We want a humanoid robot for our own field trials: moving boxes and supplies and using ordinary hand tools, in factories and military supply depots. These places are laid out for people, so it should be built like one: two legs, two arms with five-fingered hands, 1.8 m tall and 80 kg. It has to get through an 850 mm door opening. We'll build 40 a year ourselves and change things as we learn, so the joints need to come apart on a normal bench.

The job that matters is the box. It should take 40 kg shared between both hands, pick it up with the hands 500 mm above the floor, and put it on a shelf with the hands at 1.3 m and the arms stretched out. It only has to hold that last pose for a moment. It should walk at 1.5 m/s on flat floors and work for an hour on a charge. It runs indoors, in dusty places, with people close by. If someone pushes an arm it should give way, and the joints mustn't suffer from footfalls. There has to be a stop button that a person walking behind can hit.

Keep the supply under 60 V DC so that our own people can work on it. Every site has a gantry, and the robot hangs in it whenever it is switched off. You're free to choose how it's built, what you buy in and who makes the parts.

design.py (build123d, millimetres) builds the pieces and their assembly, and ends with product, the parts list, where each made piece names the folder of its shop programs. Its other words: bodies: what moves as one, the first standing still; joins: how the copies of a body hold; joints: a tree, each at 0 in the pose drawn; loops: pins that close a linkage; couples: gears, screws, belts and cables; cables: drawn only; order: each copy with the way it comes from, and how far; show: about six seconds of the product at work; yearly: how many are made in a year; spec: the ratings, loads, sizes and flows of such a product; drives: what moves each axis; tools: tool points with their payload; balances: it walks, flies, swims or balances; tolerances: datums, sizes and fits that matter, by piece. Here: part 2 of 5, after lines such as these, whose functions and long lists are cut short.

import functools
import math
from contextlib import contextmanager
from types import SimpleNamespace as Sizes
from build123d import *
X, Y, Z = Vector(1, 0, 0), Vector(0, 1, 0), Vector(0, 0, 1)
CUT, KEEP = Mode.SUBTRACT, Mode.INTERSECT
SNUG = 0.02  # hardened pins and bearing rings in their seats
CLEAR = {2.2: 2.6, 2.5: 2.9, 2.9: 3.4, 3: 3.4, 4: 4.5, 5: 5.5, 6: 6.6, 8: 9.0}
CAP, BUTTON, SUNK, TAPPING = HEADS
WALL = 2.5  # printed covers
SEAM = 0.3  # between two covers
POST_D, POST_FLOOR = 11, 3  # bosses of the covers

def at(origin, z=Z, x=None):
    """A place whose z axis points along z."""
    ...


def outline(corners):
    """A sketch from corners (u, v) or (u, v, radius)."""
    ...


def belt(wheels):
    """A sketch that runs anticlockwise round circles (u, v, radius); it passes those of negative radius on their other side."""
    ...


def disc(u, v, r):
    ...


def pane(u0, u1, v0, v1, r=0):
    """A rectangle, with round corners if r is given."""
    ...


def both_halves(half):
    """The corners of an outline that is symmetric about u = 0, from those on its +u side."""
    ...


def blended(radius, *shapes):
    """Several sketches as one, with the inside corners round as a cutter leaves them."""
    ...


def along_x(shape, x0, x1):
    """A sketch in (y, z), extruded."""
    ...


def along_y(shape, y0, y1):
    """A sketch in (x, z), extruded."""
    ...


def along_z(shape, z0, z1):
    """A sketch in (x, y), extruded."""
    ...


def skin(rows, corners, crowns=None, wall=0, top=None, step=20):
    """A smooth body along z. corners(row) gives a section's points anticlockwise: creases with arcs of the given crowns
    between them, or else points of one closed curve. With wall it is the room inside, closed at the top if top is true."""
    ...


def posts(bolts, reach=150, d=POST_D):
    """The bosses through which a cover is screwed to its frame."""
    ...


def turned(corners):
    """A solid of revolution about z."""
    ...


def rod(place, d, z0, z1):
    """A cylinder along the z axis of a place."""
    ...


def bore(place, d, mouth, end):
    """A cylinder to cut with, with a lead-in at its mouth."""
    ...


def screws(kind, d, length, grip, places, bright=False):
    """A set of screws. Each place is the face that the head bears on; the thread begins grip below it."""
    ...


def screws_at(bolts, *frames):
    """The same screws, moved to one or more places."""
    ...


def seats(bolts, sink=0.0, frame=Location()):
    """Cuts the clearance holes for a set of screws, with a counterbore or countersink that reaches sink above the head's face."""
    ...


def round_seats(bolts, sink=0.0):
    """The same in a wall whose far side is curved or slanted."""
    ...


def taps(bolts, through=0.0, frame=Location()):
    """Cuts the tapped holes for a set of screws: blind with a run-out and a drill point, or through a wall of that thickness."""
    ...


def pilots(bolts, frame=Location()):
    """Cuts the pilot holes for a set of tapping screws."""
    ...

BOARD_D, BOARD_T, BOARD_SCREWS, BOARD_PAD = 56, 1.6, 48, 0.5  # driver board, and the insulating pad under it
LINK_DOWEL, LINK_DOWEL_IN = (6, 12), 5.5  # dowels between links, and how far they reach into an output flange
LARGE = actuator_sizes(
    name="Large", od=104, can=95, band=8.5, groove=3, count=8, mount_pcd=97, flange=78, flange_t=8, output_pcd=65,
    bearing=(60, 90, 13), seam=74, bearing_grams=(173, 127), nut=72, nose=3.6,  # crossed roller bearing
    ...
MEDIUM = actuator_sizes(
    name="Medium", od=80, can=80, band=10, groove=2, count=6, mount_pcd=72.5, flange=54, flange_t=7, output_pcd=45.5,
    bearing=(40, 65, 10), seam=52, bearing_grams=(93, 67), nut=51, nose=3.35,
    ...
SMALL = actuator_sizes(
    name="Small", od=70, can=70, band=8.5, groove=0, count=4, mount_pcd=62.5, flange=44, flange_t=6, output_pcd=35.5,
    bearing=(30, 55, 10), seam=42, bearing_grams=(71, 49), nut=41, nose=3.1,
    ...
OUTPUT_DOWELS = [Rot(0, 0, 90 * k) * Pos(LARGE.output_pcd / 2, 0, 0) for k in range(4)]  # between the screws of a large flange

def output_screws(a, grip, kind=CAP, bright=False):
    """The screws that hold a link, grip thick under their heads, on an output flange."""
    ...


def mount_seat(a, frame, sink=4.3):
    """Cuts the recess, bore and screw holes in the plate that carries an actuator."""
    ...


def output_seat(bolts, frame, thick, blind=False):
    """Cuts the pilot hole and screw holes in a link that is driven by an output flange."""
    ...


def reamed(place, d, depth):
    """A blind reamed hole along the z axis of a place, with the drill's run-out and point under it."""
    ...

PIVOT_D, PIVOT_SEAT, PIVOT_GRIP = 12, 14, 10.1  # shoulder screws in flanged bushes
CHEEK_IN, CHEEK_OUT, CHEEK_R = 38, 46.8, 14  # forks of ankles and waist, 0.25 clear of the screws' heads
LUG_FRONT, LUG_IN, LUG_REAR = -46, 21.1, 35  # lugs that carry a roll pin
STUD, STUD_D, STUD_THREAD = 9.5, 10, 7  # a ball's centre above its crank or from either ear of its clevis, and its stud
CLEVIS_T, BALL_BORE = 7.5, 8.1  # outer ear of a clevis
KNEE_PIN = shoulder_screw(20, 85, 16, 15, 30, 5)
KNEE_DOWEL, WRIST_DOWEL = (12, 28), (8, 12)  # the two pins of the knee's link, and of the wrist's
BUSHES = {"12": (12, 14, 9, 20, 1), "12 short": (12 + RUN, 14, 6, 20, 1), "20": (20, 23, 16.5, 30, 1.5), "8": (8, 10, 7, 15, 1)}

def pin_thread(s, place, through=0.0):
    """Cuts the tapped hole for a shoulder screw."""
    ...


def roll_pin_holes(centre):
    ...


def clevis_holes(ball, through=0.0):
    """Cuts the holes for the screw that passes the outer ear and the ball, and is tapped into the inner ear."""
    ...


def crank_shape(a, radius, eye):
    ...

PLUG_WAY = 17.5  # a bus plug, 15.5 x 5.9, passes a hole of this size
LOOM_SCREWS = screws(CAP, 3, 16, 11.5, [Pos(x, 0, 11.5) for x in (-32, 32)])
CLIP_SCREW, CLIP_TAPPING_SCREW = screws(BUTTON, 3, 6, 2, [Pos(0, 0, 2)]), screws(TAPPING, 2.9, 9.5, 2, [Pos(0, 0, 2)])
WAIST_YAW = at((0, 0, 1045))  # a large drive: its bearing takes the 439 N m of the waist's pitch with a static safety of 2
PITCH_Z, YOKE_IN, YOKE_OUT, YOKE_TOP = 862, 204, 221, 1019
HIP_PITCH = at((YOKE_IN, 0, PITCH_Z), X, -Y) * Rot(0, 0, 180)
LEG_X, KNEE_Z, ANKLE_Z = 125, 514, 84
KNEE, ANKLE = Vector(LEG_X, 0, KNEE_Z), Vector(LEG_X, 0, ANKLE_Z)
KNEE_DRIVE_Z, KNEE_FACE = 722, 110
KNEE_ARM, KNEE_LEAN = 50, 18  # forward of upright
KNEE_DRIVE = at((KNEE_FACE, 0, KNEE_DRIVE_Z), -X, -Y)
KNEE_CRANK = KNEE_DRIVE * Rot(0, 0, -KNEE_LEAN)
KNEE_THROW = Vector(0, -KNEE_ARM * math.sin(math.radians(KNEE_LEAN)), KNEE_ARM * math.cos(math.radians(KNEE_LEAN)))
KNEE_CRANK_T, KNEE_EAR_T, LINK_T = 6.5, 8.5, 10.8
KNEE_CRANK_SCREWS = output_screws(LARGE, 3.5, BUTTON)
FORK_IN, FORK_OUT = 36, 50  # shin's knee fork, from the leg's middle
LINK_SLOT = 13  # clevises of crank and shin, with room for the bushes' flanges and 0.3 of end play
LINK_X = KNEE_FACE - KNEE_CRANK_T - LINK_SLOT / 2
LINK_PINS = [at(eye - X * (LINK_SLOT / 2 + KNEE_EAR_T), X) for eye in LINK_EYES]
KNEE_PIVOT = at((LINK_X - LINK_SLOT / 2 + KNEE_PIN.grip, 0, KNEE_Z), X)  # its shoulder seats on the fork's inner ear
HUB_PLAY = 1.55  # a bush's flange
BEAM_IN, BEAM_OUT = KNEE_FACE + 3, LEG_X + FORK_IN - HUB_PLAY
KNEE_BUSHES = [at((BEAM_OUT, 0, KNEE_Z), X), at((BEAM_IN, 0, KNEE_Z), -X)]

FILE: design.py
VENT_X, VENT_Z, VENT_PITCH = 157, 775, 6.3
FAN, FAN_T, FAN_HOLES, FAN_Y = 50, 10, 40, -63
FAN_Z = (KNEE_DRIVE_Z + PITCH_Z) / 2  # it blows through a window into the bay between the two drives
THIGH_COVER_SCREWS = screws(CAP, 3, 10, 3, [at((BEAM_OUT + 3, y, z), X) for y, z in ((-40, 652), (-26, 566))])


def make_thigh_frame():
    inner, outer, hub, sleeve_r = BEAM_IN, YOKE_IN - 3, 20, LARGE.od / 2 + 4
    middle = (KNEE_DRIVE_Z + PITCH_Z) / 2
    beam = belt([(0, KNEE_Z, hub), (44, KNEE_Z + 56, -30), (0, KNEE_DRIVE_Z, sleeve_r)])
    bays = belt([(-37, middle - 17, 6.5), (0, KNEE_DRIVE_Z, -sleeve_r), (40, middle - 17, 6.5), (40, middle + 17, 6.5), (0, PITCH_Z, -sleeve_r), (-37, middle + 17, 6.5)])
    pocket = belt([(-11, 540, 6.5), (1, 540, 6.5), (44, KNEE_Z + 56, -34), (33, 668, 6.5), (0, KNEE_DRIVE_Z, -sleeve_r), (-31, 667, 6.5)])
    with BuildPart() as frame:
        add(along_x(blended(9.5, beam, pane(-50, 50, KNEE_DRIVE_Z, PITCH_Z - 32)), inner, BEAM_OUT))
        add(along_x(pane(-50, 50, KNEE_DRIVE_Z + 34, PITCH_Z - 32), BEAM_OUT, outer - 30))
        add(along_x(blended(9.5, disc(0, PITCH_Z, sleeve_r), pane(-50, 50, KNEE_DRIVE_Z + 34, PITCH_Z)), outer - 30, outer - 9))
        add(along_x(disc(0, PITCH_Z, sleeve_r), outer - 9, outer))
        add([rod(drive, LARGE.od + 1, LARGE.face, -100) for drive in (HIP_PITCH, KNEE_DRIVE)], mode=CUT)
        add([along_x(pocket, inner + 3, BEAM_OUT), along_x(bays, inner, outer)], mode=CUT)
        add(along_x(pane(-27, 27, middle, PITCH_Z - 33, 6.5), inner, inner + 14), mode=CUT)  # for the plugs
        add(along_y(disc(VENT_X, FAN_Z, FAN / 2 - 3), -50, -30), mode=CUT)
        mount_seat(LARGE, HIP_PITCH)
        mount_seat(LARGE, KNEE_CRANK)
        add([bore(mouth, BUSHES["20"][1] - 0.01, 0, (BEAM_IN - BEAM_OUT) / 2) for mouth in KNEE_BUSHES], mode=CUT)
        taps(THIGH_COVER_SCREWS)
    return frame.part


def make_knee_crank():
    """A bridge behind the link carries a second ear, so that the pin is held at both ends. Four dowels take the link's pull into the flange."""
    ear, under = [(0, KNEE_ARM, 11), (-26, 45, 8), (-31, 13, 8.5)], KNEE_CRANK_T + LINK_SLOT
    with BuildPart() as crank:
        add(along_z(belt([(0, 0, LARGE.output_pcd / 2 + 7.5), *ear]), 0, KNEE_CRANK_T))
        add(along_z(belt(ear), KNEE_CRANK_T, under + KNEE_EAR_T))
        add(along_z(pane(-19, 50, -50, 70), KNEE_CRANK_T, under), mode=CUT)
        add(rod(Pos(0, KNEE_ARM), KNEE_DOWEL[0] - SNUG, 0, under + KNEE_EAR_T), mode=CUT)
        add([rod(place, LINK_DOWEL[0] + SNUG, 0, KNEE_CRANK_T) for place in OUTPUT_DOWELS], mode=CUT)
        output_seat(KNEE_CRANK_SCREWS, Location(), under + KNEE_EAR_T)
    return crank.part


def make_knee_link():
    """Its shank bears 53 MPa at most, and buckles at nearly three times that load. The lower eye is the origin."""
    span, eye, half = KNEE_DRIVE_Z - KNEE_Z, 12, 9
    with BuildPart() as link:
        add(along_x(blended(20, pane(-half, half, 0, span), disc(0, 0, eye), disc(0, span, eye)), -LINK_T / 2, LINK_T / 2))
        add([bore(at((0, 0, z), X * s), PIVOT_SEAT - 0.01, LINK_T / 2, 0) for z in (0, span) for s in (1, -1)], mode=CUT)
    return link.part


# z, front band's inner and outer edge, its y, outer side, inner side and where that begins, back
THIGH_ROWS = [
    (535, 76, 180, -68, 197, 56, -42, 44), (590, 79, 182, -70, 200, 58, -44, 50), (650, 88, 191, -70, 207, 59, -50, 60), (710, 104, 199, -70, 214, 58, -54, 65), (745, 114, 200, -69, 214, 58, -54, 65),
    (780, 121, 197, -68, 202, 58, -50, 65), (825, 122, 193, -66, 198, 58, -42, 65), (880, 122, 193, -66, 198, 58, -42, 65), (935, 122, 193, -66, 198, 58, -42, 65),
]
THIGH_BOTTOM, BARREL_R, THIGH_STEP, THIGH_NECK = 545, 65, 805, 105
THIGH_WEDGE, SHIN_WEDGE = 19.5, 24  # cut-backs behind the knee
THIGH_HEM = (90, 196, THIGH_BOTTOM, 692)  # x and z of the notch that ends the back wall square over the cut-back
THIGH_SEAM = [(74, 530), (77, 590), (86, 650), (102, 710), (112, 745), (119, 780), (120, 940)]
SEAM_SCREWS = screws(TAPPING, 2.9, 9.5, 3, [at((x - 3, y, z), -X) for x, y, z in ((116.6, -60, 768), (100.1, -65, 703), (86, -64.5, 650), (78.5, -62, 600), (75.3, -60, 556), (116.6, 58, 768), (119.4, 58, 815))])
PANEL_T, PANEL_R, BADGE_R = 1.5, 4.6, 2.6
PANEL, BADGE = (114, 176, 597, 707), (125, 177, 844, 868)  # x and z of the service panel and of the badge plate
PANEL_SCREWS = screws(TAPPING, 2.9, 6.5, PANEL_T, [at((x, -70, z), -Y) for x in (PANEL[0] + 6, PANEL[1] - 6) for z in (PANEL[2] + 6, PANEL[3] - 6)])
BADGE_SCREWS = screws(TAPPING, 2.2, 6.5, PANEL_T, [at((x, -66, sum(BADGE[2:]) / 2), -Y) for x in (BADGE[0] + 6, BADGE[1] - 6)])
FAN_SCREWS = screws(TAPPING, 2.9, 13, FAN_T, [at((VENT_X + s * FAN_HOLES / 2, FAN_Y + FAN_T, FAN_Z + s * FAN_HOLES / 2), Y) for s in (1, -1)])
PRINT_TILT = {"thigh cover": (-25, -55, -120), "inner thigh cover": (0, -55, 0), "shin side": (0, -55, 0), "Shin front": (0, -50, 90), "Belly shell": (16, 0, 0)}


def thigh_body(wall):
    corners = lambda f0, f1, yf, xo, xi, yi, yb: [(f0, yf), (f1, yf), (xo, -46), (xo, yb - 22), (f1 - 2, yb), (f0, yb), (xi, yb - 30), (xi, yi)]
    body = skin(THIGH_ROWS, corners, (0, 0.03, 0.03, 0.05, 0, 0.08, 0.02, 0.08), wall)
    crown = belt([(0, PITCH_Z, BARREL_R - wall), (wall - 74, 760, 0), (-80, 520, 0), (80, 520, 0), (74 - wall, 760, 0)])
    step = outline([(40, THIGH_STEP - 26 - wall), (70, THIGH_STEP - wall), (THIGH_NECK + wall, THIGH_STEP - wall, 8), (THIGH_NECK + wall, 950), (40, 950)])
    return (body & along_x(crown, 30, 230)).cut(along_y(step, -100, 100))


def vent_slots():
    """Nine columns of slots in an upright oval, above and below a bar."""
    slots = []
    for k in range(-4, 5):
        x, reach = VENT_X + k * VENT_PITCH, 31 + math.sqrt(28**2 - (k * VENT_PITCH) ** 2)
        split = 34 if k % 2 == 0 else 39
        slots += [pane(x - 1.2, x + 1.2, *sorted((VENT_Z + s * a, VENT_Z + s * b))) for s in (1, -1) for a, b in ((6, split - 4), (split, reach))]
    return slots


def seam_lug(place, reach):
    """A boss on the front or back wall for a screw that runs across the leg."""
    x, y, z = place.position
    out = round((place * Pos(Z)).position.X - x)
    return along_x(belt([(y, z, 4.5), (y + math.copysign(14, y), z, 4.5)]), *sorted((x - 15 * out, x + reach * out)))


@functools.cache
def thigh_shell():
    lugs = [seam_lug(p, 30) for p in SEAM_SCREWS.places]
    pads = [rod(p, 8, 2, -9) for p in PANEL_SCREWS.places + BADGE_SCREWS.places] + [rod(p, 7, -FAN_SCREWS.grip, -22) for p in FAN_SCREWS.places]
    frames = [along_y(pane(PANEL[0] - 2, PANEL[1] + 2, PANEL[2] - 2, PANEL[3] + 2), -72, -66), along_y(pane(BADGE[0] - 2, BADGE[1] + 2, BADGE[2] - 2, BADGE[3] + 2), -70, -61.5)]
    back = math.tan(math.radians(THIGH_WEDGE))
    with BuildPart() as shell:
        add(thigh_body(0))
        add(thigh_body(WALL).cut(*posts(THIGH_COVER_SCREWS), *lugs, *pads, *frames), mode=CUT)
        add(along_x(outline([(-90, 500), (100, 500), (100, KNEE_Z + 100 / back), ((THIGH_BOTTOM - KNEE_Z) * back, THIGH_BOTTOM), (-90, THIGH_BOTTOM)]), 30, 230), mode=CUT)
        add(along_y(pane(*THIGH_HEM), 55, 100), mode=CUT)
    return shell.part


def thigh_side(gap):
    return along_y(outline([*((x + gap, z) for x, z in THIGH_SEAM), (30, 940), (30, 530)]), -100, 100)


def make_thigh_cover():
    with BuildPart() as cover:
        add(thigh_shell())
        add(thigh_side(0), mode=CUT)
        add(rod(HIP_PITCH, 115, -14, 10), mode=CUT)
        add([along_y(slot, -80, -63) for slot in vent_slots()], mode=CUT)
        add(along_y(pane(PANEL[0] - 0.4, PANEL[1] + 0.4, PANEL[2] - 0.4, PANEL[3] + 0.4, 5), -75, -70 + PANEL_T), mode=CUT)
        add(along_y(pane(PANEL[0] + 11, PANEL[1] - 11, PANEL[2] + 5, PANEL[3] - 5, 4), -75, -60), mode=CUT)
        add(along_y(pane(BADGE[0] - 0.4, BADGE[1] + 0.4, BADGE[2] - 0.4, BADGE[3] + 0.4, 3), -75, -66 + PANEL_T), mode=CUT)
        seats(THIGH_COVER_SCREWS, 80)
        for bolts in (SEAM_SCREWS, PANEL_SCREWS, BADGE_SCREWS, FAN_SCREWS):
            pilots(bolts)
    return cover.part


def make_thigh_inner_cover():
    cap = at((THIGH_NECK, 0, PITCH_Z), -X)
    with BuildPart() as cover:
        add(thigh_shell())
        add(thigh_side(0), mode=KEEP)
        add(turned([(0, -1), (94, -1), (94, 7, 2), (0, 7)]).moved(cap))
        add(rod(cap, 86, -4, 7 - WALL), mode=CUT)
        add(along_z(belt([(THIGH_NECK - 17, y, PLUG_WAY / 2) for y in (20, 34)]), THIGH_STEP - 8, THIGH_STEP + 4), mode=CUT)  # leg cables and their plugs
        add(along_x(belt([(y, PITCH_Z - 43, 4.5) for y in (5, 15)]), THIGH_NECK - 8, THIGH_NECK + 6), mode=CUT)  # for the hip drive's plug
        round_seats(SEAM_SCREWS, 70)
    return cover.part


def make_panel(box, bolts, radius):
    """Lies flat on z = 0."""
    u, v = sum(box[:2]) / 2, sum(box[2:]) / 2
    with BuildPart() as panel:
        with BuildSketch():
            RectangleRounded(box[1] - box[0], box[3] - box[2], radius)
            with Locations([(p.position.X - u, p.position.Z - v) for p in bolts.places]):
                Circle(CLEAR[bolts.d] / 2, mode=CUT)
        extrude(amount=PANEL_T)
    return panel.part


def make_fan():
    with BuildPart() as fan:
        with BuildSketch():
            RectangleRounded(FAN, FAN, 4)
            Circle(FAN / 2 - 1.5, mode=CUT)
            Circle(11)
            with PolarLocations(17, 7):
                Rectangle(15, 5, rotation=25)
            with GridLocations(FAN_HOLES, FAN_HOLES, 2, 2):
                Circle(1.7, mode=CUT)
        extrude(amount=FAN_T)
    return fan.part


# ---------------------------------------------------------------- shin, ankle and foot

ANKLE_ARM, ANKLE_CRANK_T = 38, 7.5
CALF_DRIVES = [at((LEG_X + 27, 0, 398), X, Z), at((LEG_X - 24, 24, 313), -X, -Z)]  # local y points forward
CALF_TURNS = (120, -120)  # both drives' sockets face up and forward, where their plugs have room
CALF_BALLS = [d * Pos(0, ANKLE_ARM, ANKLE_CRANK_T + STUD) for d in CALF_DRIVES]
FOOT_LUG = 22
FOOT_BALLS = [at(ANKLE + Vector(s * (FOOT_LUG + STUD), -ANKLE_ARM, 0), X * s) for s in (1, -1)]
ANKLE_CRANK_SCREWS = output_screws(MEDIUM, ANKLE_CRANK_T, SUNK)
SHIN_BEAM = 16
SHIN_POCKET = 226  # its lower end: the narrow beam under it is solid, for the hip yaw's torque
SHIN_COVER_SCREWS = screws(CAP, 3, 10, 3, [at((s * (u + 3), y, z), X * s) for s in (1, -1) for u, y, z in ((FORK_OUT, -22, 468), (SHIN_BEAM, 8, 172))])  # from the leg's middle


def make_shin_frame():
    sleeve_r, (x0, y0, z0), (x1, y1, z1) = MEDIUM.od / 2 + 4, *(tuple(d.position) for d in CALF_DRIVES)
    upper, lower = (y0, z0, sleeve_r), (y1, z1, sleeve_r)
    side = lambda *lever: belt([lower, (62, 370, -22), upper, (3, 453, -9.5), (0, KNEE_Z, 20), *lever, (-34, 476, 6), upper, (-38, 341, -22)])
    head, fork = pane(-60, 60, 458, 600), belt([(0, ANKLE_Z, CHEEK_R), (14, 134, 4), (-4, 134, 4)])
    beam = belt([(-8, 134, 0), (18, 134, 0), (78, 196, -60), lower, (-38, 230, -30)])
    clevis = BEAM_IN - HUB_PLAY
    with BuildPart() as frame:
        add(along_x(side(), x1 + 3, x0 - 3))
        add(along_x(side() & head, clevis, LEG_X + FORK_OUT))
        add(along_x(side((KNEE_THROW.Y, KNEE_Z + KNEE_THROW.Z, 11.5)) & head, LEG_X - FORK_OUT, clevis))
        add(along_x(beam, LEG_X - SHIN_BEAM, LEG_X + SHIN_BEAM))
        add(along_x(fork, LEG_X - CHEEK_OUT, LEG_X + CHEEK_OUT))
        add(along_y(pane(clevis, LEG_X + FORK_IN, 474, 580, 6.5), -60, 60), mode=CUT)
        add(along_y(belt([(LINK_X, z, LINK_SLOT / 2) for z in (480, 580)]), -60, 60), mode=CUT)
        add(along_y(outline(both_halves([(CHEEK_IN, 60), (CHEEK_IN, 124, 6.5), (16, 124, 6.5), (9, 117)])), -30, 30).moved(Pos(LEG_X, 0, 0)), mode=CUT)
        add(along_x(outline([(-4.5, SHIN_POCKET, 6.5), (22.5, SHIN_POCKET, 6.5), (41, 262, 6.5), (-10, 273, 6.5)]), LEG_X - SHIN_BEAM + 3, LEG_X + SHIN_BEAM), mode=CUT)
        add(along_x(disc(-27, 446, 9.5), x1, x0), mode=CUT)  # cable way
        for drive in CALF_DRIVES:
            add(rod(drive, MEDIUM.od + 1, MEDIUM.face, -80), mode=CUT)
            mount_seat(MEDIUM, drive)
        add(rod(KNEE_PIVOT, KNEE_PIN.d + 0.01, 1, 1 - KNEE_PIN.grip), mode=CUT)
        pin_thread(KNEE_PIN, KNEE_PIVOT, through=KNEE_PIN.length + 1)
        add(rod(LINK_PINS[1], KNEE_DOWEL[0] - SNUG, -10, 40), mode=CUT)
        add(rod(at(ANKLE, X), PIVOT_SEAT - 0.01, -60, 60), mode=CUT)
        taps(SHIN_COVER_SCREWS, frame=Pos(LEG_X, 0, 0))
    return frame.part


def make_stud_crank(a, radius, thick, bolts):
    with BuildPart() as crank:
        add(along_z(crank_shape(a, radius, 10.5), 0, thick))
        add(rod(Pos(0, radius), STUD_D, 0, thick), mode=CUT)  # tapped for the ball stud
        output_seat(bolts, Location(), thick)
    return crank.part


# z, half of the front band, its y, half width, back
SHIN_ROWS = [
    (152, 21, -60, 45, 30), (200, 22, -61, 47, 40), (245, 23, -62, 49, 60), (285, 26, -62, 57, 75), (330, 33, -63, 62, 76),
    (398, 44, -64, 70, 51), (440, 48, -64, 73, 35), (480, 48, -63, 74, 31), (545, 42, -60, 75, 31),
]
SHIN_TOP, KNEE_CAP_R, KNEE_CAP_OUT = 542, 28, 81
KNEE_CHEEK, KNEE_CHEEK_Z = 53, 474  # where the rounded cheeks begin beside the front band, and the level of their centre
KNEE_CHEEK_R = (63, 56, 44)  # at their inner edge, their shoulder and their outer edge
SHIN_SEAM = [(19, 140), (20, 200), (21, 245), (24, 285), (31, 330), (42, 398), (46, 440), (46, 480), (40, 550)]
BAND_SCREWS = screws(TAPPING, 2.9, 9.5, 3, [at((s * (u + 3), -55, z), X * s) for s in (1, -1) for u, z in ((46, 454), (35.9, 360), (22.6, 266), (19.6, 172))])


def shin_body(wall):
    corners = lambda f, yf, w, yb: both_halves([(f, yf), (w, -45), (w, yb - 12), (w - 12, yb)])
    inner, shoulder, outer = (r - wall for r in KNEE_CHEEK_R)
    section = outline([(KNEE_CHEEK - wall, inner), (70, shoulder, 14), (78, outer), (78, 110), (KNEE_CHEEK - wall, 110)]).moved(Pos(0, 0, KNEE_CHEEK_Z) * Rot(60, 0, 0))
    over_cheek = Solid.revolve(section, 130, Axis((0, 0, KNEE_CHEEK_Z), X))
    return skin(SHIN_ROWS, corners, (0.04, 0.02, 0.1, 0.02, 0.1, 0.02, 0.04, 0.01), wall).cut(over_cheek)


@functools.cache
def shin_shell():
    back = math.tan(math.radians(SHIN_WEDGE))
    side = belt([(0, KNEE_Z, SHIN_TOP - KNEE_Z), (-80, SHIN_TOP, 0), (-80, 100, 0), (100, 100, 0), (100, KNEE_Z - 100 / back, 0), (30 * back, KNEE_Z - 30, 0)])
    lining = outline([((KNEE_Z - z) * back + thick, z) for z, thick in ((335, -3), (335, 9), (445, 9), (445, -3))])  # keeps the wall where the calf is cut back
    with BuildPart() as shell:
        add(shin_body(0))
        add(shin_body(WALL).cut(along_x(lining, -100, 100), *posts(SHIN_COVER_SCREWS), *(seam_lug(p, 40) for p in BAND_SCREWS.places)), mode=CUT)
        add(along_x(side, -100, 100), mode=KEEP)
    return shell.part


def shin_band():
    return along_y(outline(both_halves(SHIN_SEAM)), -90, -46)


def make_shin_front():
    with BuildPart() as cover:
        add(shin_shell())
        add(shin_band(), mode=KEEP)
        pilots(BAND_SCREWS)
    return cover.part


def make_shin_side():
    cap = at((0, 0, KNEE_Z), X)
    with BuildPart() as cover:
        add(shin_shell())
        add(shin_band(), mode=CUT)
        add(along_z(pane(SEAM / 2, 100, -100, 100), 100, 600), mode=KEEP)
        add(along_z(pane(40, 72, -20, 40, 3), KNEE_Z - 4, SHIN_TOP + 5), mode=CUT)  # for the cable that crosses the knee
        add(turned([(0, 71), (2 * KNEE_CAP_R, 71), (2 * KNEE_CAP_R, 78), (2 * KNEE_CAP_R - 16, KNEE_CAP_OUT), (0, KNEE_CAP_OUT)]).moved(cap))
        add(rod(cap, 42, 70, KNEE_CAP_OUT - WALL), mode=CUT)
        add(along_y(belt([(46, z, 4) for z in (SHIN_TOP - 6, SHIN_TOP + 6)]), -70, -45), mode=CUT)  # notch beside the front band
        seats(SHIN_COVER_SCREWS, 60)
        round_seats(BAND_SCREWS, 60)
    return cover.part


SOLE_HALF, TOE, HEEL, SOLE_T = 43, -168, 70, 8
INSTEP_HALF, INSTEP_TOP, FOOT_DECK, HEEL_DECK = 32, 54, 26, 38  # the frame under the cover
FOOT_BAYS = ((TOE + 8, -96, None), (-93, -73, 31), (-70, -25, 44), (-22, 22, HEEL_DECK - 3), (25, HEEL - 14, None))  # from, to, height under the instep
FLOOR_T = 2  # plate that closes the bays and backs the rubber
FLOOR_SCREWS = screws(SUNK, 3, 10, FLOOR_T, [at((0, y, SOLE_T - FLOOR_T), -Z) for y in (*(bay[0] - 1.5 for bay in FOOT_BAYS), FOOT_BAYS[-1][1] + 0.5)])
FOOT_COVER_SCREWS = screws(TAPPING, 2.9, 6.5, 3, [at((s * 22, y, FOOT_DECK - 3), -Z) for s in (1, -1) for y in (-151, 48)])  # from inside the bays
FOOT_SKIRT = 3  # the cover ends so far above the floor
# y, half width, half width of the instep, bottom and top: a rolled toe, a hollow behind it, the instep and a round heel
FOOT_ROWS = [
    (-180, 43, 43, 13, 27), (-177, 47, 46, 6, 33), (-170, 50, 49, 0, 37), (-158, 51, 50, -3, 39), (-142, 51, 49, -3, 37), (-124, 51, 46, -3, 34), (-104, 51, 43, -3, 40),
    (-82, 51, 42, -3, 53), (-62, 52, 43, -3, 60), (-40, 52, 43, -3, 60), (-14, 52, 42, -3, 52), (20, 51, 42, -3, 46), (50, 50, 42, -3, 43), (68, 44, 38, -2, 38), (76, 35, 31, 2, 32), (79, 26, 24, 9, 25),
]


def tread():
    return outline(both_halves([(SOLE_HALF, TOE, 6), (SOLE_HALF, HEEL, 22)]))


def make_foot():
    """About the ankle's x and y."""
    instep = lambda *lugs: outline([(-120, SOLE_T), (50, SOLE_T), (50, FOOT_DECK), *lugs, (-64, INSTEP_TOP, 20), (-106, FOOT_DECK, 14), (-120, FOOT_DECK)])
    front_lug = lambda top: [(-LUG_IN, HEEL_DECK, 6.5), (-LUG_IN, top, 3), (LUG_FRONT, top, 3), (LUG_FRONT, INSTEP_TOP, 6.5)]
    rear_lug = [(LUG_REAR, FOOT_DECK, 6.5), (LUG_REAR, ANKLE_Z + 10, 4), (LUG_IN, ANKLE_Z + 10, 3), (LUG_IN, HEEL_DECK, 6.5)]
    heel, slot = [(38, FOOT_DECK, 6.5), (26, HEEL_DECK, 4)], FOOT_LUG + 2 * STUD
    ear = [(-LUG_IN, ANKLE_Z + 9, 8), (LUG_FRONT, ANKLE_Z + 9, 8)]
    root = outline([(-56, SOLE_T), (-10, SOLE_T), (-10, FOOT_DECK), (-LUG_IN, FOOT_DECK, 6.5), *ear, (LUG_FRONT, FOOT_DECK, 6.5), (-56, FOOT_DECK)])
    with BuildPart() as foot:
        add(along_z(tread(), SOLE_T, FOOT_DECK))
        add(along_x(instep(*rear_lug, *front_lug(ANKLE_Z + 12)), -13, 13))
        for shape, x0, x1 in ((instep(*heel, *front_lug(ANKLE_Z + 9)), 13, INSTEP_HALF), (root, INSTEP_HALF, SOLE_HALF), (outline([(LUG_FRONT, 40, 8), (-LUG_IN, 40, 8), *ear]), SOLE_HALF, slot + CLEVIS_T)):
            add([along_x(shape, x0, x1), along_x(shape, -x1, -x0)])
        add([along_z(pane(*sorted((s * FOOT_LUG, s * slot)), -60, 0), 61, 100) for s in (1, -1)], mode=CUT)  # clevises of the rods
        for y0, y1, top in FOOT_BAYS:  # pockets above the sole
            add([along_z(pane(*sorted((s * 1.5, s * (SOLE_HALF - 3))), y0, y1, 6.5), SOLE_T, FOOT_DECK - 3) for s in (1, -1)], mode=CUT)
            if top:
                add([along_z(pane(*sorted((s * 1.5, s * (INSTEP_HALF - 3))), y0, y1, 6.5), FOOT_DECK - 3, top) for s in (1, -1)], mode=CUT)
        roll_pin_holes(Vector(0, 0, ANKLE_Z))
        for ball in FOOT_BALLS:
            clevis_holes(Pos(-LEG_X, 0, 0) * ball)
        taps(FLOOR_SCREWS)
        seats(FOOT_COVER_SCREWS)
    return foot.part


@functools.cache
def foot_body(wall):
    def corners(half, instep, bottom, top):
        level = lambda share: bottom + share * (top - bottom)
        side = [(half - 8, level(0.015)), (half - 2, level(0.13)), (half, level(0.3)), (half - 0.12 * (half - instep), level(0.5)), (instep + 0.3 * (half - instep), level(0.7)), (instep - 2, level(0.88)), (instep - 8, level(0.985))]
        return both_halves([(0, bottom), (0.33 * half, bottom), (0.62 * half, bottom), *side, (0.6 * instep, top), (0.32 * instep, top), (0, top)])

    return skin([(-y, *sizes) for y, *sizes in reversed(FOOT_ROWS)], corners, wall=wall, step=6).rotate(Axis.X, 90)

def make_foot_cover():
    """A shoe that is lowered over the frame's lugs."""
    ears = FOOT_LUG + 2 * STUD + CLEVIS_T + 0.3
    room = along_z(outline(both_halves([(SOLE_HALF + 0.3, TOE - 0.3, 6), (SOLE_HALF + 0.3, HEEL + 0.3, 22)])), -10, FOOT_DECK + 0.5)
    with BuildPart() as cover:
        add(foot_body(0))
        add(foot_body(2) & along_z(pane(-60, 60, TOE + 8, HEEL - 8), SOLE_T + 2, 70), mode=CUT)
        add([room, along_z(pane(-60, 60, -200, 100), -10, FOOT_SKIRT)], mode=CUT)
        add([post & foot_body(1) for post in (rod(p, 8, -FOOT_COVER_SCREWS.grip, -30) for p in FOOT_COVER_SCREWS.places)])
        add([along_z(pane(-half, half, LUG_FRONT - 2, 1 - LUG_IN, 1), z0, z1) for half, z0, z1 in ((60, 0, FOOT_SKIRT + 2), (ears, 0, 70), (60, FOOT_DECK, 70))], mode=CUT)  # for the rods' clevises
        add(along_z(pane(-13.5, 13.5, LUG_IN - 1, LUG_REAR + 0.5, 0.5), FOOT_DECK, 70), mode=CUT)
        pilots(FOOT_COVER_SCREWS)
    return cover.part


def make_sole_plate():
    with BuildPart() as plate:
        add(along_z(tread(), SOLE_T - FLOOR_T, SOLE_T))
        seats(FLOOR_SCREWS)
    return plate.part


def make_sole():
    with BuildPart() as sole:
        add(along_z(tread(), 0, SOLE_T - FLOOR_T))
    return sole.part


# ---------------------------------------------------------------- waist and torso

WAIST = Vector(0, 0, 1125)
BLOCK_HALF, BLOCK_TOP, BLOCK_FRONT = 64, 1066, -64
EAR_IN = BLOCK_HALF - CLEVIS_T
WAIST_BALLS = [at((s * (EAR_IN - STUD), -54, 1083), X * s) for s in (1, -1)]
BLOCK_SCREWS = output_screws(LARGE, 7)
WAIST_ARM, WAIST_CRANK_T = 62, 8.5
WAIST_DRIVE = at((59, 0, 1222), -X, -Z)  # local y points forward
WAIST_CRANK_BALL = WAIST_DRIVE * Pos(0, WAIST_ARM, WAIST_CRANK_T + STUD)
WAIST_CRANK_SCREWS = output_screws(LARGE, WAIST_CRANK_T, SUNK)
MOUNT_IN = WAIST_DRIVE.position.X + 3
MOUNT_OUT = MOUNT_IN + LARGE.plate
MOUNT_BOTTOM, MOUNT_TOP, MOUNT_CORNER = 1140, 1292, (7, 11)  # its lower corners are cut off, clear of the block's ears in a sideways bow
FRAME_HALF, FRAME_T = 60, 5  # front and back plates
SPINE_BOTTOM, SPINE_TOP = 1157, 1177
YOKE_ROOT = 20  # half width where it joins the bar
YOKE_FACE = [(20, 1103, 3), (33, 1118, 3), (33, 1140, 3), (13, 1140, 6.5), (13, SPINE_BOTTOM, 6.5), (YOKE_ROOT, SPINE_BOTTOM), (YOKE_ROOT, SPINE_TOP)]  # half outline of the lug in front of the cross
YOKE_BEVEL = 2.5  # on the lug's two front edges, which the rods pass in a backward lean
BLOCK_RIM, BLOCK_CREST = 1091, 1104
SPINE_SCREWS = screws(CAP, 6, 20, LARGE.plate, [at((s * MOUNT_OUT, y, 1167), X * s) for s in (1, -1) for y in (-22, 22)])
SHOULDER = Vector(239, 0, 1439)  # roll axis
SHOULDER_RISE, SHOULDER_REACH = 35, 108
SHOULDER_AXIS = Vector(math.cos(math.radians(SHOULDER_RISE)), 0, math.sin(math.radians(SHOULDER_RISE)))
SHOULDER_PITCH = at(SHOULDER - SHOULDER_AXIS * SHOULDER_REACH, SHOULDER_AXIS, Y)  # local y points up and inward
NECK_YAW = at((0, -8, 1460))
FRAME_TOP, NECK_MOUNT_T = 1457, 12
SHOULDER_EDGE, SHOULDER_MIDDLE = (7, 30, 42), LARGE.face + LARGE.plate / 2  # screws along the shoulder mount's edges, and their level
FRAME_DOWEL = (5, 14)  # flush with the plate's outer face
SHOULDER_DOWELS = [at((s * FRAME_HALF, t, SHOULDER_MIDDLE), -X * s) for s in (1, -1) for t in (-4, 51)]  # at both ends of these edges they take the arm's tilt into the plates
WAIST_EDGE, NECK_EDGE = (1170, 1262, 1284), (-22, 22)


def edge_screws(spots):
    """Through the front and the back plate into the edges of a mount; spots are (x, z)."""
    return screws(SUNK, 4, 14, FRAME_T, [at((x, s * (FRAME_HALF + FRAME_T), z), Y * s) for s in (1, -1) for x, z in spots])


WAIST_SPOTS = [(MOUNT_IN + LARGE.plate / 2, z) for z in WAIST_EDGE]
SHOULDER_SPOTS = [(p.X, p.Z) for p in ((SHOULDER_PITCH * Pos(0, t, SHOULDER_MIDDLE)).position for t in SHOULDER_EDGE)]
NECK_SPOTS = [(x, FRAME_TOP - NECK_MOUNT_T / 2) for x in NECK_EDGE]
FRAME_SCREWS = edge_screws([*NECK_SPOTS, *((s * x, z) for s in (1, -1) for x, z in WAIST_SPOTS + SHOULDER_SPOTS)])
FRONT, BACK = -FRAME_HALF - FRAME_T, FRAME_HALF + FRAME_T


def on_plate(kind, d, length, grip, y, spots):
    """Screws into the face of the front or back plate that lies at y."""
    out = 1 if y in (BACK, -FRAME_HALF) else -1
    return screws(kind, d, length, grip, [at((x, y + out * grip, z), Y * out) for x, z in spots])


def pairs(*spots):
    return [(s * x, z) for x, z in spots for s in (1, -1)]


RECESS_Z, RECESS_W, RECESS_H, RECESS_FLOOR = 1334, 192, 50, -119
CHEST_SCREWS = on_plate(CAP, 3, 8, 3, FRONT, pairs((36, 1417), (63, 1343)))
BACK_SCREWS = on_plate(CAP, 3, 8, 3, BACK, pairs((112, 1392), (112, 1340)))
BELLY_SCREWS, LOIN_SCREWS = (screws(CAP, 3, 10, 3, [at((s * (MOUNT_OUT + 3), y, 1147), X * s) for s in (1, -1)]) for y in (-50, 50))
FLANK_Z, FLANK_R, FLANK_OUT, FLANK_LEAN = 1212, 64, 158, 9
FLANK_SIDES, FLANK_BEVEL = 10, 6
FLANK_TAB = (22, 1137, 134.5, 142)  # half width, bottom, back and face
FLANK_SCREWS = screws(CAP, 3, 10, 3, [at((MOUNT_OUT + 3, y, 1178), X) for y in (-46, 46)])
BATTERY = (200, 76, 1236, 1436)  # width, depth, bottom, top
BATTERY_SCREWS = on_plate(CAP, 5, 10, 5, BACK, pairs((40, BATTERY[2] - 8), (40, BATTERY[3] + 8)))
CHARGE_PORT, CHARGE_D = at((0, BACK + BATTERY[1], 1275), Y), 22
COMPUTER = (110, 40, 1284, 1394)
COMPUTER_SCREWS = on_plate(CAP, 3, 8, 3, FRONT, pairs((20, COMPUTER[2] - 5), (20, COMPUTER[3] + 5)))
POWER_SIZE, POWER_HOLES, POWER_Z, POWER_LIFT = (100, 120), (90, 110), 1356, 6  # power board
BRANCHES = {"Right arm": 30, "Right hip": 30, "Right knee": 30, "Waist": 20, "Neck": 7.5, "Left knee": 30, "Left hip": 30, "Left arm": 30}  # fuses in A
STUDS, STUD_Y = {"Battery minus": -28, "Battery plus": -9, "To the contactor": 9, "From the contactor": 28}, 50  # its M5 terminals
STUD_H, BRANCH_PITCH = 7, 10
POWER_BOARD = at((0, FRAME_HALF - POWER_LIFT, POWER_Z), -Y)
POWER_SOCKETS = {  # the mouths of its sockets
    **{name: ((k - (len(BRANCHES) - 1) / 2) * BRANCH_PITCH, -42, 12) for k, name in enumerate(BRANCHES)},
    "Main switch": (-25.5, 30, 12), "Converter in": (-41.5, 30, 12), "Converter out": (38.5, 30, 12), "Computer 24 V": (38.5, 14, 12),
    "Stop button": (-41, 13.5, 9), "Start button": (-44, 4.5, 9), "Contactor coil": (-44, -12.5, 9),
    "Inertial unit": (45, -2, 5.5), "Right buses": (-45, -34, 5.5), "Left buses": (45, -34, 5.5),
}
POWER_SPOTS = pairs(*((POWER_HOLES[0] / 2, POWER_Z + s * POWER_HOLES[1] / 2) for s in (1, -1)))
POWER_SCREWS = on_plate(BUTTON, 3, 12, POWER_LIFT + BOARD_T, FRAME_HALF, POWER_SPOTS)
CONTACTOR_Z, CONVERTER_Z = 1322, 1368
CONTACTOR_SCREWS = on_plate(CAP, 4, 8, 3.5, -FRAME_HALF, pairs((29, CONTACTOR_Z)))
CONVERTER_SCREWS = on_plate(CAP, 3, 8, 3.5, -FRAME_HALF, pairs((38, CONVERTER_Z)))
BUTTONS = {name: at((x, 152, z), Y) for name, x, z in (("Stop button", 0, 1198), ("Start button", 64, 1216), ("Main switch", -64, 1216))}
PEDESTAL_D = 32  # lifts each button clear of the shell
UPPER_SEAM_SCREWS, LOWER_SEAM_SCREWS = (screws(TAPPING, 2.9, 13, 3, [at((x, -3 - SEAM / 2, z), -Y) for x, z in pairs(*spots)]) for spots in (((141, 1525), (160, 1294)), ((129, 1124),)))
SCOOP_D, SCOOP_BACK = 13, 19  # scoops at the upper seam screws, and where their twins in the back begin
SEAM_PAD = (30, 1113, 1135, 135)  # half length, bottom, top and face of the pads round the lower ones
CHEST_POCKET_D = 22  # round the two screws in the recess
TORSO_CLAMP = at((0, FRAME_HALF, 1229), -Y)  # upper end of the waist's loom
CLIP_TURN = 55
TORSO_CLIP = at((131, BACK, 1378), Y) * Rot(0, 0, 90 - CLIP_TURN)  # inner end of the shoulder's loop
CONDUIT_CLIP = at((88, FRAME_HALF, 1425), -Y) * Rot(0, 0, 180)  # inner end of the conduit


def make_waist_block():
    base, inner_ear, well = WAIST_YAW.position.Z, EAR_IN - 2 * STUD, 28.5
    cheek = belt([(0, WAIST.Z, CHEEK_R), (-21, BLOCK_TOP + 7, 0), (-21, base, 0), (18, base, 0), (18, BLOCK_TOP + 7, 0)])
    ear = belt([(BLOCK_FRONT + 10, WAIST_BALLS[0].position.Z, 10), (BLOCK_FRONT, base + 10, 0), (BLOCK_FRONT + 20, base + 10, 0)])
    with BuildPart() as block:
        add(along_z(outline(both_halves([(BLOCK_HALF, BLOCK_FRONT), (BLOCK_HALF, -24, 10), (CHEEK_OUT + 3, 21, 10), (23, 43, 10)])), base, BLOCK_TOP))
        add([along_x(shape, *sorted((s * u, s * v))) for s in (1, -1) for shape, u, v in ((cheek, CHEEK_IN, CHEEK_OUT), (ear, EAR_IN, BLOCK_HALF))])
        add(along_z(outline(both_halves([(inner_ear, BLOCK_FRONT), (inner_ear, BLOCK_FRONT + 20), (well, BLOCK_FRONT + 20), (well, BLOCK_FRONT + 4, 6.5)])), BLOCK_TOP, BLOCK_RIM))
        add(along_y(belt([(well, BLOCK_RIM - 5, 0), (well, BLOCK_RIM, 0), (well - 2, BLOCK_RIM + 8, -8), (0, BLOCK_CREST - 22, 22), (2 - well, BLOCK_RIM + 8, -8), (-well, BLOCK_RIM, 0), (-well, BLOCK_RIM - 5, 0)]), BLOCK_FRONT, BLOCK_FRONT + 4))
        add([along_z(shape, base + BLOCK_SCREWS.grip, BLOCK_TOP) for shape in (disc(0, 0, CHEEK_IN - 0.5), pane(-well, well, BLOCK_FRONT + 4, 0, 6.5))], mode=CUT)
        output_seat(BLOCK_SCREWS, WAIST_YAW, BLOCK_SCREWS.grip)
        add(rod(at(WAIST, X), PIVOT_SEAT - 0.01, -60, 60), mode=CUT)
        for ball in WAIST_BALLS:
            clevis_holes(ball, through=13)
    return block.part


def make_spine():
    """The bar between the two waist mounts, with the yoke and the lug of the roll pin."""
    front_lug, wide = pane(-YOKE_ROOT, YOKE_ROOT, LUG_FRONT, -LUG_IN), max(corner[0] for corner in YOKE_FACE)
    plan = outline(both_halves([(wide - YOKE_BEVEL, LUG_FRONT), (wide, LUG_FRONT + YOKE_BEVEL), (wide, -LUG_IN)]))
    with BuildPart() as spine:
        add(along_z(blended(6.5, pane(-MOUNT_IN, MOUNT_IN, -32, LUG_REAR), front_lug), SPINE_BOTTOM, SPINE_TOP))
        add(along_y(outline(both_halves(YOKE_FACE)), LUG_FRONT, -LUG_IN) & along_z(plan, BLOCK_TOP, SPINE_TOP))
        add(along_z(pane(-13, 13, LUG_IN, LUG_REAR), WAIST.Z - 12, SPINE_BOTTOM))
        add([along_z(pane(*sorted((s * 4, s * 56)), -15, 15, 6.5), SPINE_BOTTOM, SPINE_TOP) for s in (1, -1)], mode=CUT)
        roll_pin_holes(WAIST)
        taps(SPINE_SCREWS)
    return spine.part


def make_waist_mount():
    left = lambda bolts: Sizes(**{**vars(bolts), "places": [p for p in bolts.places if p.position.X > 0]})
    half = [(FRAME_HALF - MOUNT_CORNER[0], MOUNT_BOTTOM, 2), (FRAME_HALF, MOUNT_BOTTOM + MOUNT_CORNER[1], 2), (FRAME_HALF, MOUNT_TOP, 2)]
    with BuildPart() as mount:
        add(along_x(outline(both_halves(half)), MOUNT_IN, MOUNT_OUT))
        mount_seat(LARGE, WAIST_DRIVE)
        seats(left(SPINE_SCREWS))
        taps(edge_screws(WAIST_SPOTS))
        for bolts in (left(BELLY_SCREWS), left(LOIN_SCREWS), FLANK_SCREWS):
            taps(bolts, through=LARGE.plate)
    return mount.part


def make_shoulder_mount():
    """In the frame of the shoulder's pitch drive."""
    with BuildPart() as mount:
        add(along_z(belt([(0, 0, 56), (FRAME_HALF, -14, 0), (FRAME_HALF, 57, 0), (-FRAME_HALF, 57, 0), (-FRAME_HALF, -14, 0)]), LARGE.face, -3))
        mount_seat(LARGE, Location())
        taps(edge_screws(SHOULDER_SPOTS), frame=SHOULDER_PITCH.inverse())
        add([reamed(place, FRAME_DOWEL[0] - SNUG / 2, FRAME_DOWEL[1] - FRAME_T + 0.1) for place in SHOULDER_DOWELS], mode=CUT)
    return mount.part


def make_neck_mount():
    with BuildPart() as mount:
        add(along_z(outline(both_halves([(30, -FRAME_HALF), (41, -30, 20), (41, 14, 20), (30, FRAME_HALF)])), FRAME_TOP - NECK_MOUNT_T, FRAME_TOP))
        add(rod(NECK_YAW, SMALL.od + 1, SMALL.face, -30), mode=CUT)
        mount_seat(SMALL, NECK_YAW)
        taps(edge_screws(NECK_SPOTS))
    return mount.part


PLATE_HALF = [(74, 1160, 4), (74, 1290, 20), (157, 1366, 8), (120, 1421, 10), (46, FRAME_TOP, 10)]
PLATE_WINDOWS = [[(54, 1402, 4), (62, 1356, 4), (102, 1356, 4), (102, 1404, 4), (62, 1430, 4)]]


def frame_plate(corners, windows, y, fastened):
    dowels = [(p.X, p.Z) for p in ((SHOULDER_PITCH * place).position for place in SHOULDER_DOWELS) if p.Y * y > 0]
    with BuildPart() as plate:
        add(along_y(outline(both_halves(corners)), y, y + FRAME_T))
        for window in windows:
            add(along_y(outline(window), y, y + FRAME_T), mode=CUT)
        seats(Sizes(**{**vars(FRAME_SCREWS), "places": [p for p in FRAME_SCREWS.places if p.position.Y * y > 0]}))
        add([rod(at((x, y, z), Y), FRAME_DOWEL[0] + SNUG, 0, FRAME_T) for x, z in pairs(*dowels)], mode=CUT)
        for bolts in fastened:
            taps(bolts, through=FRAME_T)
    return plate.part


def side_windows():
    return [[(s * u, v, r) for u, v, r in window] for window in PLATE_WINDOWS for s in (1, -1)]


def make_front_plate():
    """Two legs leave the cranks and rods of the waist free."""
    return frame_plate([(60, 1271, 6), (60, 1160, 4), *PLATE_HALF], [*side_windows(), both_halves([(24, 1408, 4), (24, 1438, 4)])], FRONT, (CHEST_SCREWS, COMPUTER_SCREWS, CONTACTOR_SCREWS, CONVERTER_SCREWS))


def make_back_plate():
    windows = [*side_windows(), both_halves([(50, 1240, 6), (50, 1288, 6)]), both_halves([(34, 1312, 6), (34, 1436, 6)])]
    grips = (screws_at(LOOM_SCREWS, TORSO_CLAMP), screws_at(CLIP_SCREW, *(Pos(s * clip.position.X, 0, 0) * clip for clip in (TORSO_CLIP, CONDUIT_CLIP) for s in (0, -2))))
    return frame_plate([(56, 1218, 10), (56, 1160, 4), *PLATE_HALF], windows, FRAME_HALF, (BACK_SCREWS, BATTERY_SCREWS, POWER_SCREWS, *grips))


def boxed_unit(size, y, out, bolts, bevel):
    """A bought box on a plate at y, with an ear under each of its screws."""
    width, depth, bottom, top = size
    near, far = y, y + out * depth
    with BuildPart() as unit:
        add(along_z(outline(both_halves([(width / 2, near), (width / 2, far - out * bevel), (width / 2 - bevel, far)])), bottom, top))
        for p in bolts.places:
            x, _, z = p.position
            add(along_y(belt([(x, z, bolts.d + 1.5), (0.7 * x, z + 0.3 * ((bottom + top) / 2 - z), bolts.d + 1.5)]), *sorted((y, y + out * bolts.grip))))
        seats(bolts)
    return unit.part


def make_battery():
    with BuildPart() as pack:
        add(boxed_unit(BATTERY, BACK, 1, BATTERY_SCREWS, 8))
        add(rod(CHARGE_PORT, CHARGE_D, 0, 12))
        add([rod(CHARGE_PORT * Pos(x, 0, 0), d, 3, 12) for x, d in ((-4.5, 5), (4.5, 6))], mode=CUT)  # keyed by two sizes of pin
    return pack.part


def make_computer():
    with BuildPart() as computer:
        add(boxed_unit(COMPUTER, FRONT, -1, COMPUTER_SCREWS, 4))
        add([along_z(pane(x - 2, x + 2, FRONT - 50, FRONT - 24), COMPUTER[2], COMPUTER[3]) for x in range(-42, 43, 7)], mode=CUT)  # cooler
    return computer.part


def make_contactor():
    return boxed_unit((44, 46, CONTACTOR_Z - 20, CONTACTOR_Z + 20), -FRAME_HALF, 1, CONTACTOR_SCREWS, 8)


def make_converter():
    return boxed_unit((64, 22, CONVERTER_Z - 19, CONVERTER_Z + 19), -FRAME_HALF, 1, CONVERTER_SCREWS, 2)


def make_power_board():
    with BuildPart() as board:
        with BuildSketch():
            Rectangle(*POWER_SIZE)
            with GridLocations(*POWER_HOLES, 2, 2):
                Circle(1.6, mode=CUT)
            with Locations([(x, STUD_Y) for x in STUDS.values()]):
                Circle(2.6, mode=CUT)
        extrude(amount=BOARD_T)
    return board.part


def make_stop_button():
    """The collar seats on z = 0."""
    with BuildPart() as button:
        add(turned([(0, -34), (15, -34), (15, -10), (16, -10), (16, 0), (20, 0), (20, 5), (14, 5), (14, 13), (30, 13), (30, 23, 3), (0, 24)]))
    return button.part


def make_push_button():
    """The bezel seats on z = 0."""
    with BuildPart() as button:
        add(turned([(0, -30), (15, -30), (15, -10), (16, -10), (16, 0), (19, 0), (19, 3, 1), (13, 3), (13, 2.5), (0, 2.5)]))
    return button.part


def make_stop_button_nut():
    with BuildPart() as nut:
        with BuildSketch():
            RegularPolygon(10, 8, major_radius=False)
            Circle(8, mode=CUT)
        extrude(amount=5)
    return nut.part


# z, then x and y of four creases: breastplate, front of the flank, back of the flank, back panel
TORSO_ROWS = [
    (1096, 56, -44, 98, -30, 98, 44, 56, 62), (1112, 76, -68, 119, -41, 119, 55, 65, 85), (1140, 84, -87, 127, -48, 127, 65, 72, 108), (1180, 78, -109, 127, -58, 128, 75, 84, 129),
    (1238, 62, -128, 139, -70, 140, 85, 102, 146), (1283, 83, -132, 157, -71, 155, 90, 106, 149), (1340, 105, -128, 162, -76, 158, 92, 108, 149),
    (1400, 128, -116, 162, -80, 157, 92, 108, 149), (1440, 141, -102, 162, -78, 157, 88, 108, 147), (1480, 149, -80, 163, -62, 159, 70, 112, 114),
    (1511, 146, -56, 158, -41, 156, 47, 118, 74), (1526, 132, -40, 144, -28, 143, 32, 112, 52), (1536, 117, -24, 129, -15, 129, 18, 104, 32),
]
# The shells are parted to fit the printer, along the edges of breastplate, collar and back panel
SHIELD = [(64, 1238, 14), (86, 1281, 200), (131, 1400)]  # half outline of the breastplate
SHIELD_PROUD = 1.5
BACK_PANEL = [(88, 1250, 14), (100, 1300, 100), (100, 1372)]
COLLAR_EDGE = [(48, 1379, 70), (92, 1422, 200), (119, 1470, 100), (126, 1545)]
COLLAR_X = (0, 45, 80, 110, 140, 175)
# The collar's three facets: y, what the wall measures upright there, and z at each x
COLLAR_BAND = [(-150, 5.5, 1355, 1357, 1376, 1412, 1474, 1560), (-40, 5.5, 1513, 1512, 1508, 1517, 1573, 1650)]
COLLAR_RISE = [(-155, 8, 1269, 1266, 1258, 1230, 1190, 1140), (-35, 8, 1605, 1602, 1594, 1566, 1526, 1476)]
COLLAR_SADDLE = [(-120, 4.5, 1428, 1431, 1444, 1470, 1535, 1630), (-60, 4, 1484, 1486, 1497, 1511, 1546, 1630), (-25, 3.2, 1496, 1500, 1520, 1538, 1564, 1630), (170, 3.2, 1503, 1506, 1526, 1544, 1570, 1630)]
NECK_R = 47.5
ARCH_HALF, ARCH_TOP = 88, 1178
BACK_ARCH_HALF, BACK_ARCH_TOP = 66, 1157


def above(rows, wall):
    """All that lies over one facet of the collar."""
    sections = []
    for y, thick, *heights in rows:
        points = [Vector(x, y, z - thick * bool(wall)) for x, z in both_halves(list(zip(COLLAR_X, heights))[::-1])]
        ends = [points[-1], *(Vector(p.X, y, 1700) for p in (points[-1], points[0])), points[0]]
        sections.append(Wire([Edge.make_spline(points, parameters=[-p.X for p in points]), *(Edge.make_line(a, b) for a, b in zip(ends, ends[1:]))]))
    return Solid.make_loft(sections, ruled=True)


@functools.cache
def torso_body(wall):
    corners = lambda *v: both_halves(list(zip(v[::2], v[1::2])))
    body = skin(TORSO_ROWS, corners, (0.015, 0.052, 0.08, 0.04, 0.08, 0.052, 0.015, 0.045), wall, top=True)
    slot = lambda y, less: pane(less - RECESS_W / 2, RECESS_W / 2 - less, RECESS_Z - RECESS_H / 2 + less, RECESS_Z + RECESS_H / 2 - less, RECESS_H / 2 - less - 2).moved(Plane.XZ.offset(-y).location).outer_wire()
    recess = Solid.make_loft([slot(RECESS_FLOOR + SHIELD_PROUD + wall, 7 - wall), slot(-146, -4 - wall)], ruled=True)
    return body.cut(above(COLLAR_SADDLE, wall)).cut(above(COLLAR_BAND, wall) & above(COLLAR_RISE, wall)).cut(recess)


def chest_pockets(wall):
    return [rod(at((x, RECESS_FLOOR + 4 + wall, z), -Y), CHEST_POCKET_D + 2 * wall, 0, 40) for x, _, z in (p.position for p in CHEST_SCREWS.places[2:])]


def seam_pilots(bolts):
    """Pads that close the seam under its screws, and their pilot holes."""
    add([rod(p, 7, -bolts.grip, -bolts.grip - 1) for p in bolts.places])
    pilots(bolts)


@functools.cache
def torso_shell(proud=0):
    """The whole shell, with its skin so much further forward."""
    bosses = [post for bolts in (CHEST_SCREWS, BACK_SCREWS, BELLY_SCREWS, LOIN_SCREWS) for post in posts(bolts, d=12)]
    bosses += [rod(p, SCOOP_D + 2 * WALL, -90, 90) for p in UPPER_SEAM_SCREWS.places] + [rod(p, POST_D, -18, 90) for p in LOWER_SEAM_SCREWS.places] + chest_pockets(WALL)
    half, z0, z1, face = SEAM_PAD
    throat = along_z(outline(both_halves([(52, -80, 10), (30, -45)])), 1440, 1520) & above(COLLAR_SADDLE, 0).moved(Pos(0, -proud, -1.2))
    with BuildPart() as shell:
        add(torso_body(0).moved(Pos(0, -proud, 0)))
        add([along_x(pane(-half, half, z0, z1, 4), *sorted((s * 110, s * face))) for s in (1, -1)])
        add(torso_body(WALL).moved(Pos(0, -proud, 0)).cut(*bosses), mode=CUT)
        add([throat, *chest_pockets(0)], mode=CUT)
        add([rod(p, SCOOP_D, start, end) for p in UPPER_SEAM_SCREWS.places for start, end in ((2, 110), (-SCOOP_BACK, -110))], mode=CUT)
        add(rod(NECK_YAW, 2 * NECK_R + 4, 5, 100), mode=CUT)
        for s in (1, -1):
            add(along_x(Face(Wire(Edge.make_ellipse(100, 76))).rotate(Axis.Z, 90).moved(Pos(0, 1408)), *sorted((s * 128, s * 200))), mode=CUT)  # shoulder opening
            add(along_x(disc(0, FLANK_Z, FLANK_R + 1), *sorted((s * 100, s * 200))), mode=CUT)
        add(along_y(pane(-ARCH_HALF, ARCH_HALF, 1030, ARCH_TOP, 46), -160, -10).cut(*posts(BELLY_SCREWS, d=12.2)), mode=CUT)
        add(along_y(pane(-BACK_ARCH_HALF, BACK_ARCH_HALF, 1030, BACK_ARCH_TOP, 16), 10, 160), mode=CUT)
    return shell.part


def torso_half(s):
    """The front (-1) or the back (1)."""
    return along_z(pane(-210, 210, *sorted((s * SEAM / 2, s * 190))), 1000, 1590)


def within(edge, gap=0):
    """What lies inside and above the edge of the breastplate or of the back panel."""
    half = [(x + gap, z - gap, *radius) for x, z, *radius in edge]
    return along_y(outline(both_halves([*half, (200, half[-1][1]), (200, 1600)])), -200, 200)


def in_collar(gap=0):
    return along_y(outline(both_halves([(x + gap, z - gap, *radius) for x, z, *radius in COLLAR_EDGE])), -200, 200)


def some(bolts, start, stop=None):
    """A part of a set of screws."""
    return Sizes(**{**vars(bolts), "places": bolts.places[start:stop]})


def make_collar():
    with BuildPart() as shell:
        add(torso_shell())
        add(torso_half(-1) & in_collar(), mode=KEEP)
        seats(some(CHEST_SCREWS, 0, 2), 90)
    return shell.part


def make_chest_shell():
    """The breastplate, which runs up over both shoulders."""
    with BuildPart() as shell:
        add(torso_shell(SHIELD_PROUD))
        add((torso_half(-1) & within(SHIELD)).cut(in_collar(SEAM)), mode=KEEP)
        seats(some(CHEST_SCREWS, 2), 90)
        seats(some(UPPER_SEAM_SCREWS, 0, 2), 110)
    return shell.part


def make_belly_shell():
    with BuildPart() as shell:
        add(torso_shell())
        add(torso_half(-1).cut(within(SHIELD, SEAM)), mode=KEEP)
        seats(some(UPPER_SEAM_SCREWS, 2), 110)
        seats(BELLY_SCREWS, 90)
        seats(LOWER_SEAM_SCREWS, 90)
    return shell.part


def make_back_shell():
    with BuildPart() as shell:
        add(torso_shell())
        add(torso_half(1) & within(BACK_PANEL), mode=KEEP)
        add([along_y(pane(x - 2, x + 2, 1452, 1484), 90, 170) for x in range(-72, 73, 12)], mode=CUT)  # air outlet
        add(rod(CHARGE_PORT, CHARGE_D + 1, 0, 30), mode=CUT)
        seats(some(BACK_SCREWS, 0, 2), 110)
        seam_pilots(some(UPPER_SEAM_SCREWS, 0, 2))
    return shell.part


def make_loin_shell():
    with BuildPart() as shell:
        add(torso_shell())
        add(torso_half(1).cut(within(BACK_PANEL, SEAM)), mode=KEEP)
        for place in BUTTONS.values():
            add(turned([(0, -22), (PEDESTAL_D, -22), (PEDESTAL_D, 0, 1), (0, 0)]).moved(place))
            add([rod(place, PEDESTAL_D - 2 * WALL, -30, -WALL), rod(place, 16.2, -5, 5)], mode=CUT)
        seats(LOIN_SCREWS, 90)
        seats(some(BACK_SCREWS, 2), 110)
        seam_pilots(some(UPPER_SEAM_SCREWS, 2))
        seam_pilots(LOWER_SEAM_SCREWS)
    return shell.part


def make_flank_cover():
    """A ten-sided cup over the back of a waist drive, with a plain slanted lid, a bevelled rim and a tab to lift it by."""
    lid, (half, bottom, back, face) = at((FLANK_OUT, 0, FLANK_Z), Vector(1, 0, -math.tan(math.radians(FLANK_LEAN))), Y), FLANK_TAB
    polygon = lambda r: Face(Wire.make_polygon([(Rot(0, 0, k * 360 / FLANK_SIDES) * Pos(r, 0)).position for k in range(FLANK_SIDES)]))
    crown = lambda wall: Solid.make_loft([polygon(FLANK_R - FLANK_BEVEL - 0.4 * wall + deep).moved(lid * Pos(0, 0, -wall - deep)).outer_wire() for deep in (0, 100)], ruled=True)
    cup = lambda wall: along_x(polygon(FLANK_R - wall).moved(Pos(0, FLANK_Z)), 116 - wall, 180) & crown(wall)
    with BuildPart() as cover:
        add(cup(0))
        add(along_x(outline(both_halves([(half - 3, bottom, 4), (half, FLANK_Z - FLANK_R + 10)])), back, face))
        add(cup(WALL), mode=CUT)
        add([post & crown(WALL / 2) for post in posts(FLANK_SCREWS, 100)])
        seats(FLANK_SCREWS, 100)
    return cover.part


# ---------------------------------------------------------------- neck and head

NOD = Vector(0, -35, 1655)
NECK_PITCH = at(NOD + X * 30, X)
COLUMN_IN, COLUMN_OUT, COLUMN_BASE = 19, 27, 6.5
COLUMN_SCREWS = output_screws(SMALL, COLUMN_BASE)
NECK_COVER_SCREWS = [screws(CAP, 3, length, 3, [at((x + s * 3, y, z), X * s) for y, z in spots]) for s, x, length, spots in ((1, COLUMN_OUT, 10, ((6, 1548), (-42, 1590))), (-1, COLUMN_IN, 10, ((4, 1566), (-46, 1606))))]
HEAD_HALF = 37  # frame
HEAD_ARM = ((-22, 1724), (-58, 1718))  # top of the frame's arm, whose front edge clears the neck cover's rim in a full nod
HEAD_SCREWS = output_screws(SMALL, HEAD_HALF - 30, SUNK)
SHELL_SPOTS, VISOR_SPOTS = ((-90, 1682), (-20, 1730)), ((-120, 1722), (-28, 1770))
SHELL_SCREWS, VISOR_SCREWS = (screws(TAPPING, 2.9, 13, 3, [at((s * (HEAD_HALF + 3), y, z), X * s) for s in (1, -1) for y, z in spots]) for spots in (SHELL_SPOTS, VISOR_SPOTS))
NOTCH_R, NOTCH_FLOORS = 6, (68, 62)  # round the visor's screws
FACE_Y, FACE_T = -149, 4  # light panel behind the visor
FACE_SCREWS = screws(TAPPING, 2.9, 13, FACE_T, [at((x, FACE_Y - FACE_T, 1696), -Y) for x in (-22, 22)])
LIGHT = (14, 1606, 1682)  # width, bottom and top of the light in the visor
CHIN_BAR = (41, 1561, 1573, -140, -124)  # half width, z and y of the stereo camera
CAMERA_D, CAMERA_LONG = 12, 12
CAMERAS = [at((s * 83, -56, 1697), X * s) for s in (1, -1)] + [at((0, 41, 1735), Y)]
# z, front, back, half width, fullness
NECK_ROWS = [(1474, -55.5, 39.5, NECK_R, 2), (1530, -55.5, 39.5, NECK_R, 2), (1562, -60, 36, NECK_R, 2.1), (1608, -76, 28, 48.5, 2.7), (1645, -82, 19, 49, 3.2), (1668, -80, 15, 49, 3.2)]
# z, front, back, half width of the face, greatest half width
HEAD_ROWS = [
    (1550, -151, -60, 43, 50), (1580, -159, -20, 49, 58), (1612, -166, 20, 55, 70), (1650, -172, 42, 61, 84), (1690, -176, 47, 66, 93), (1716, -170, 47, 64, 95),
    (1740, -145, 47, 58, 90), (1765, -106, 46, 50, 78), (1785, -64, 39, 38, 58), (1796, -32, 27, 23, 35), (1800, -12, 14, 10, 15),
]
VISOR_EDGE = [(-166, 1579), (-153, 1585), (-145, 1604), (-131, 1652), (-101, 1706), (-40, 1755), (14, 1773), (70, 1776)]
JAW_LINE = [(-116, 1560), (-85, 1608), (-58, 1642), (-22, 1668), (23, 1677)]
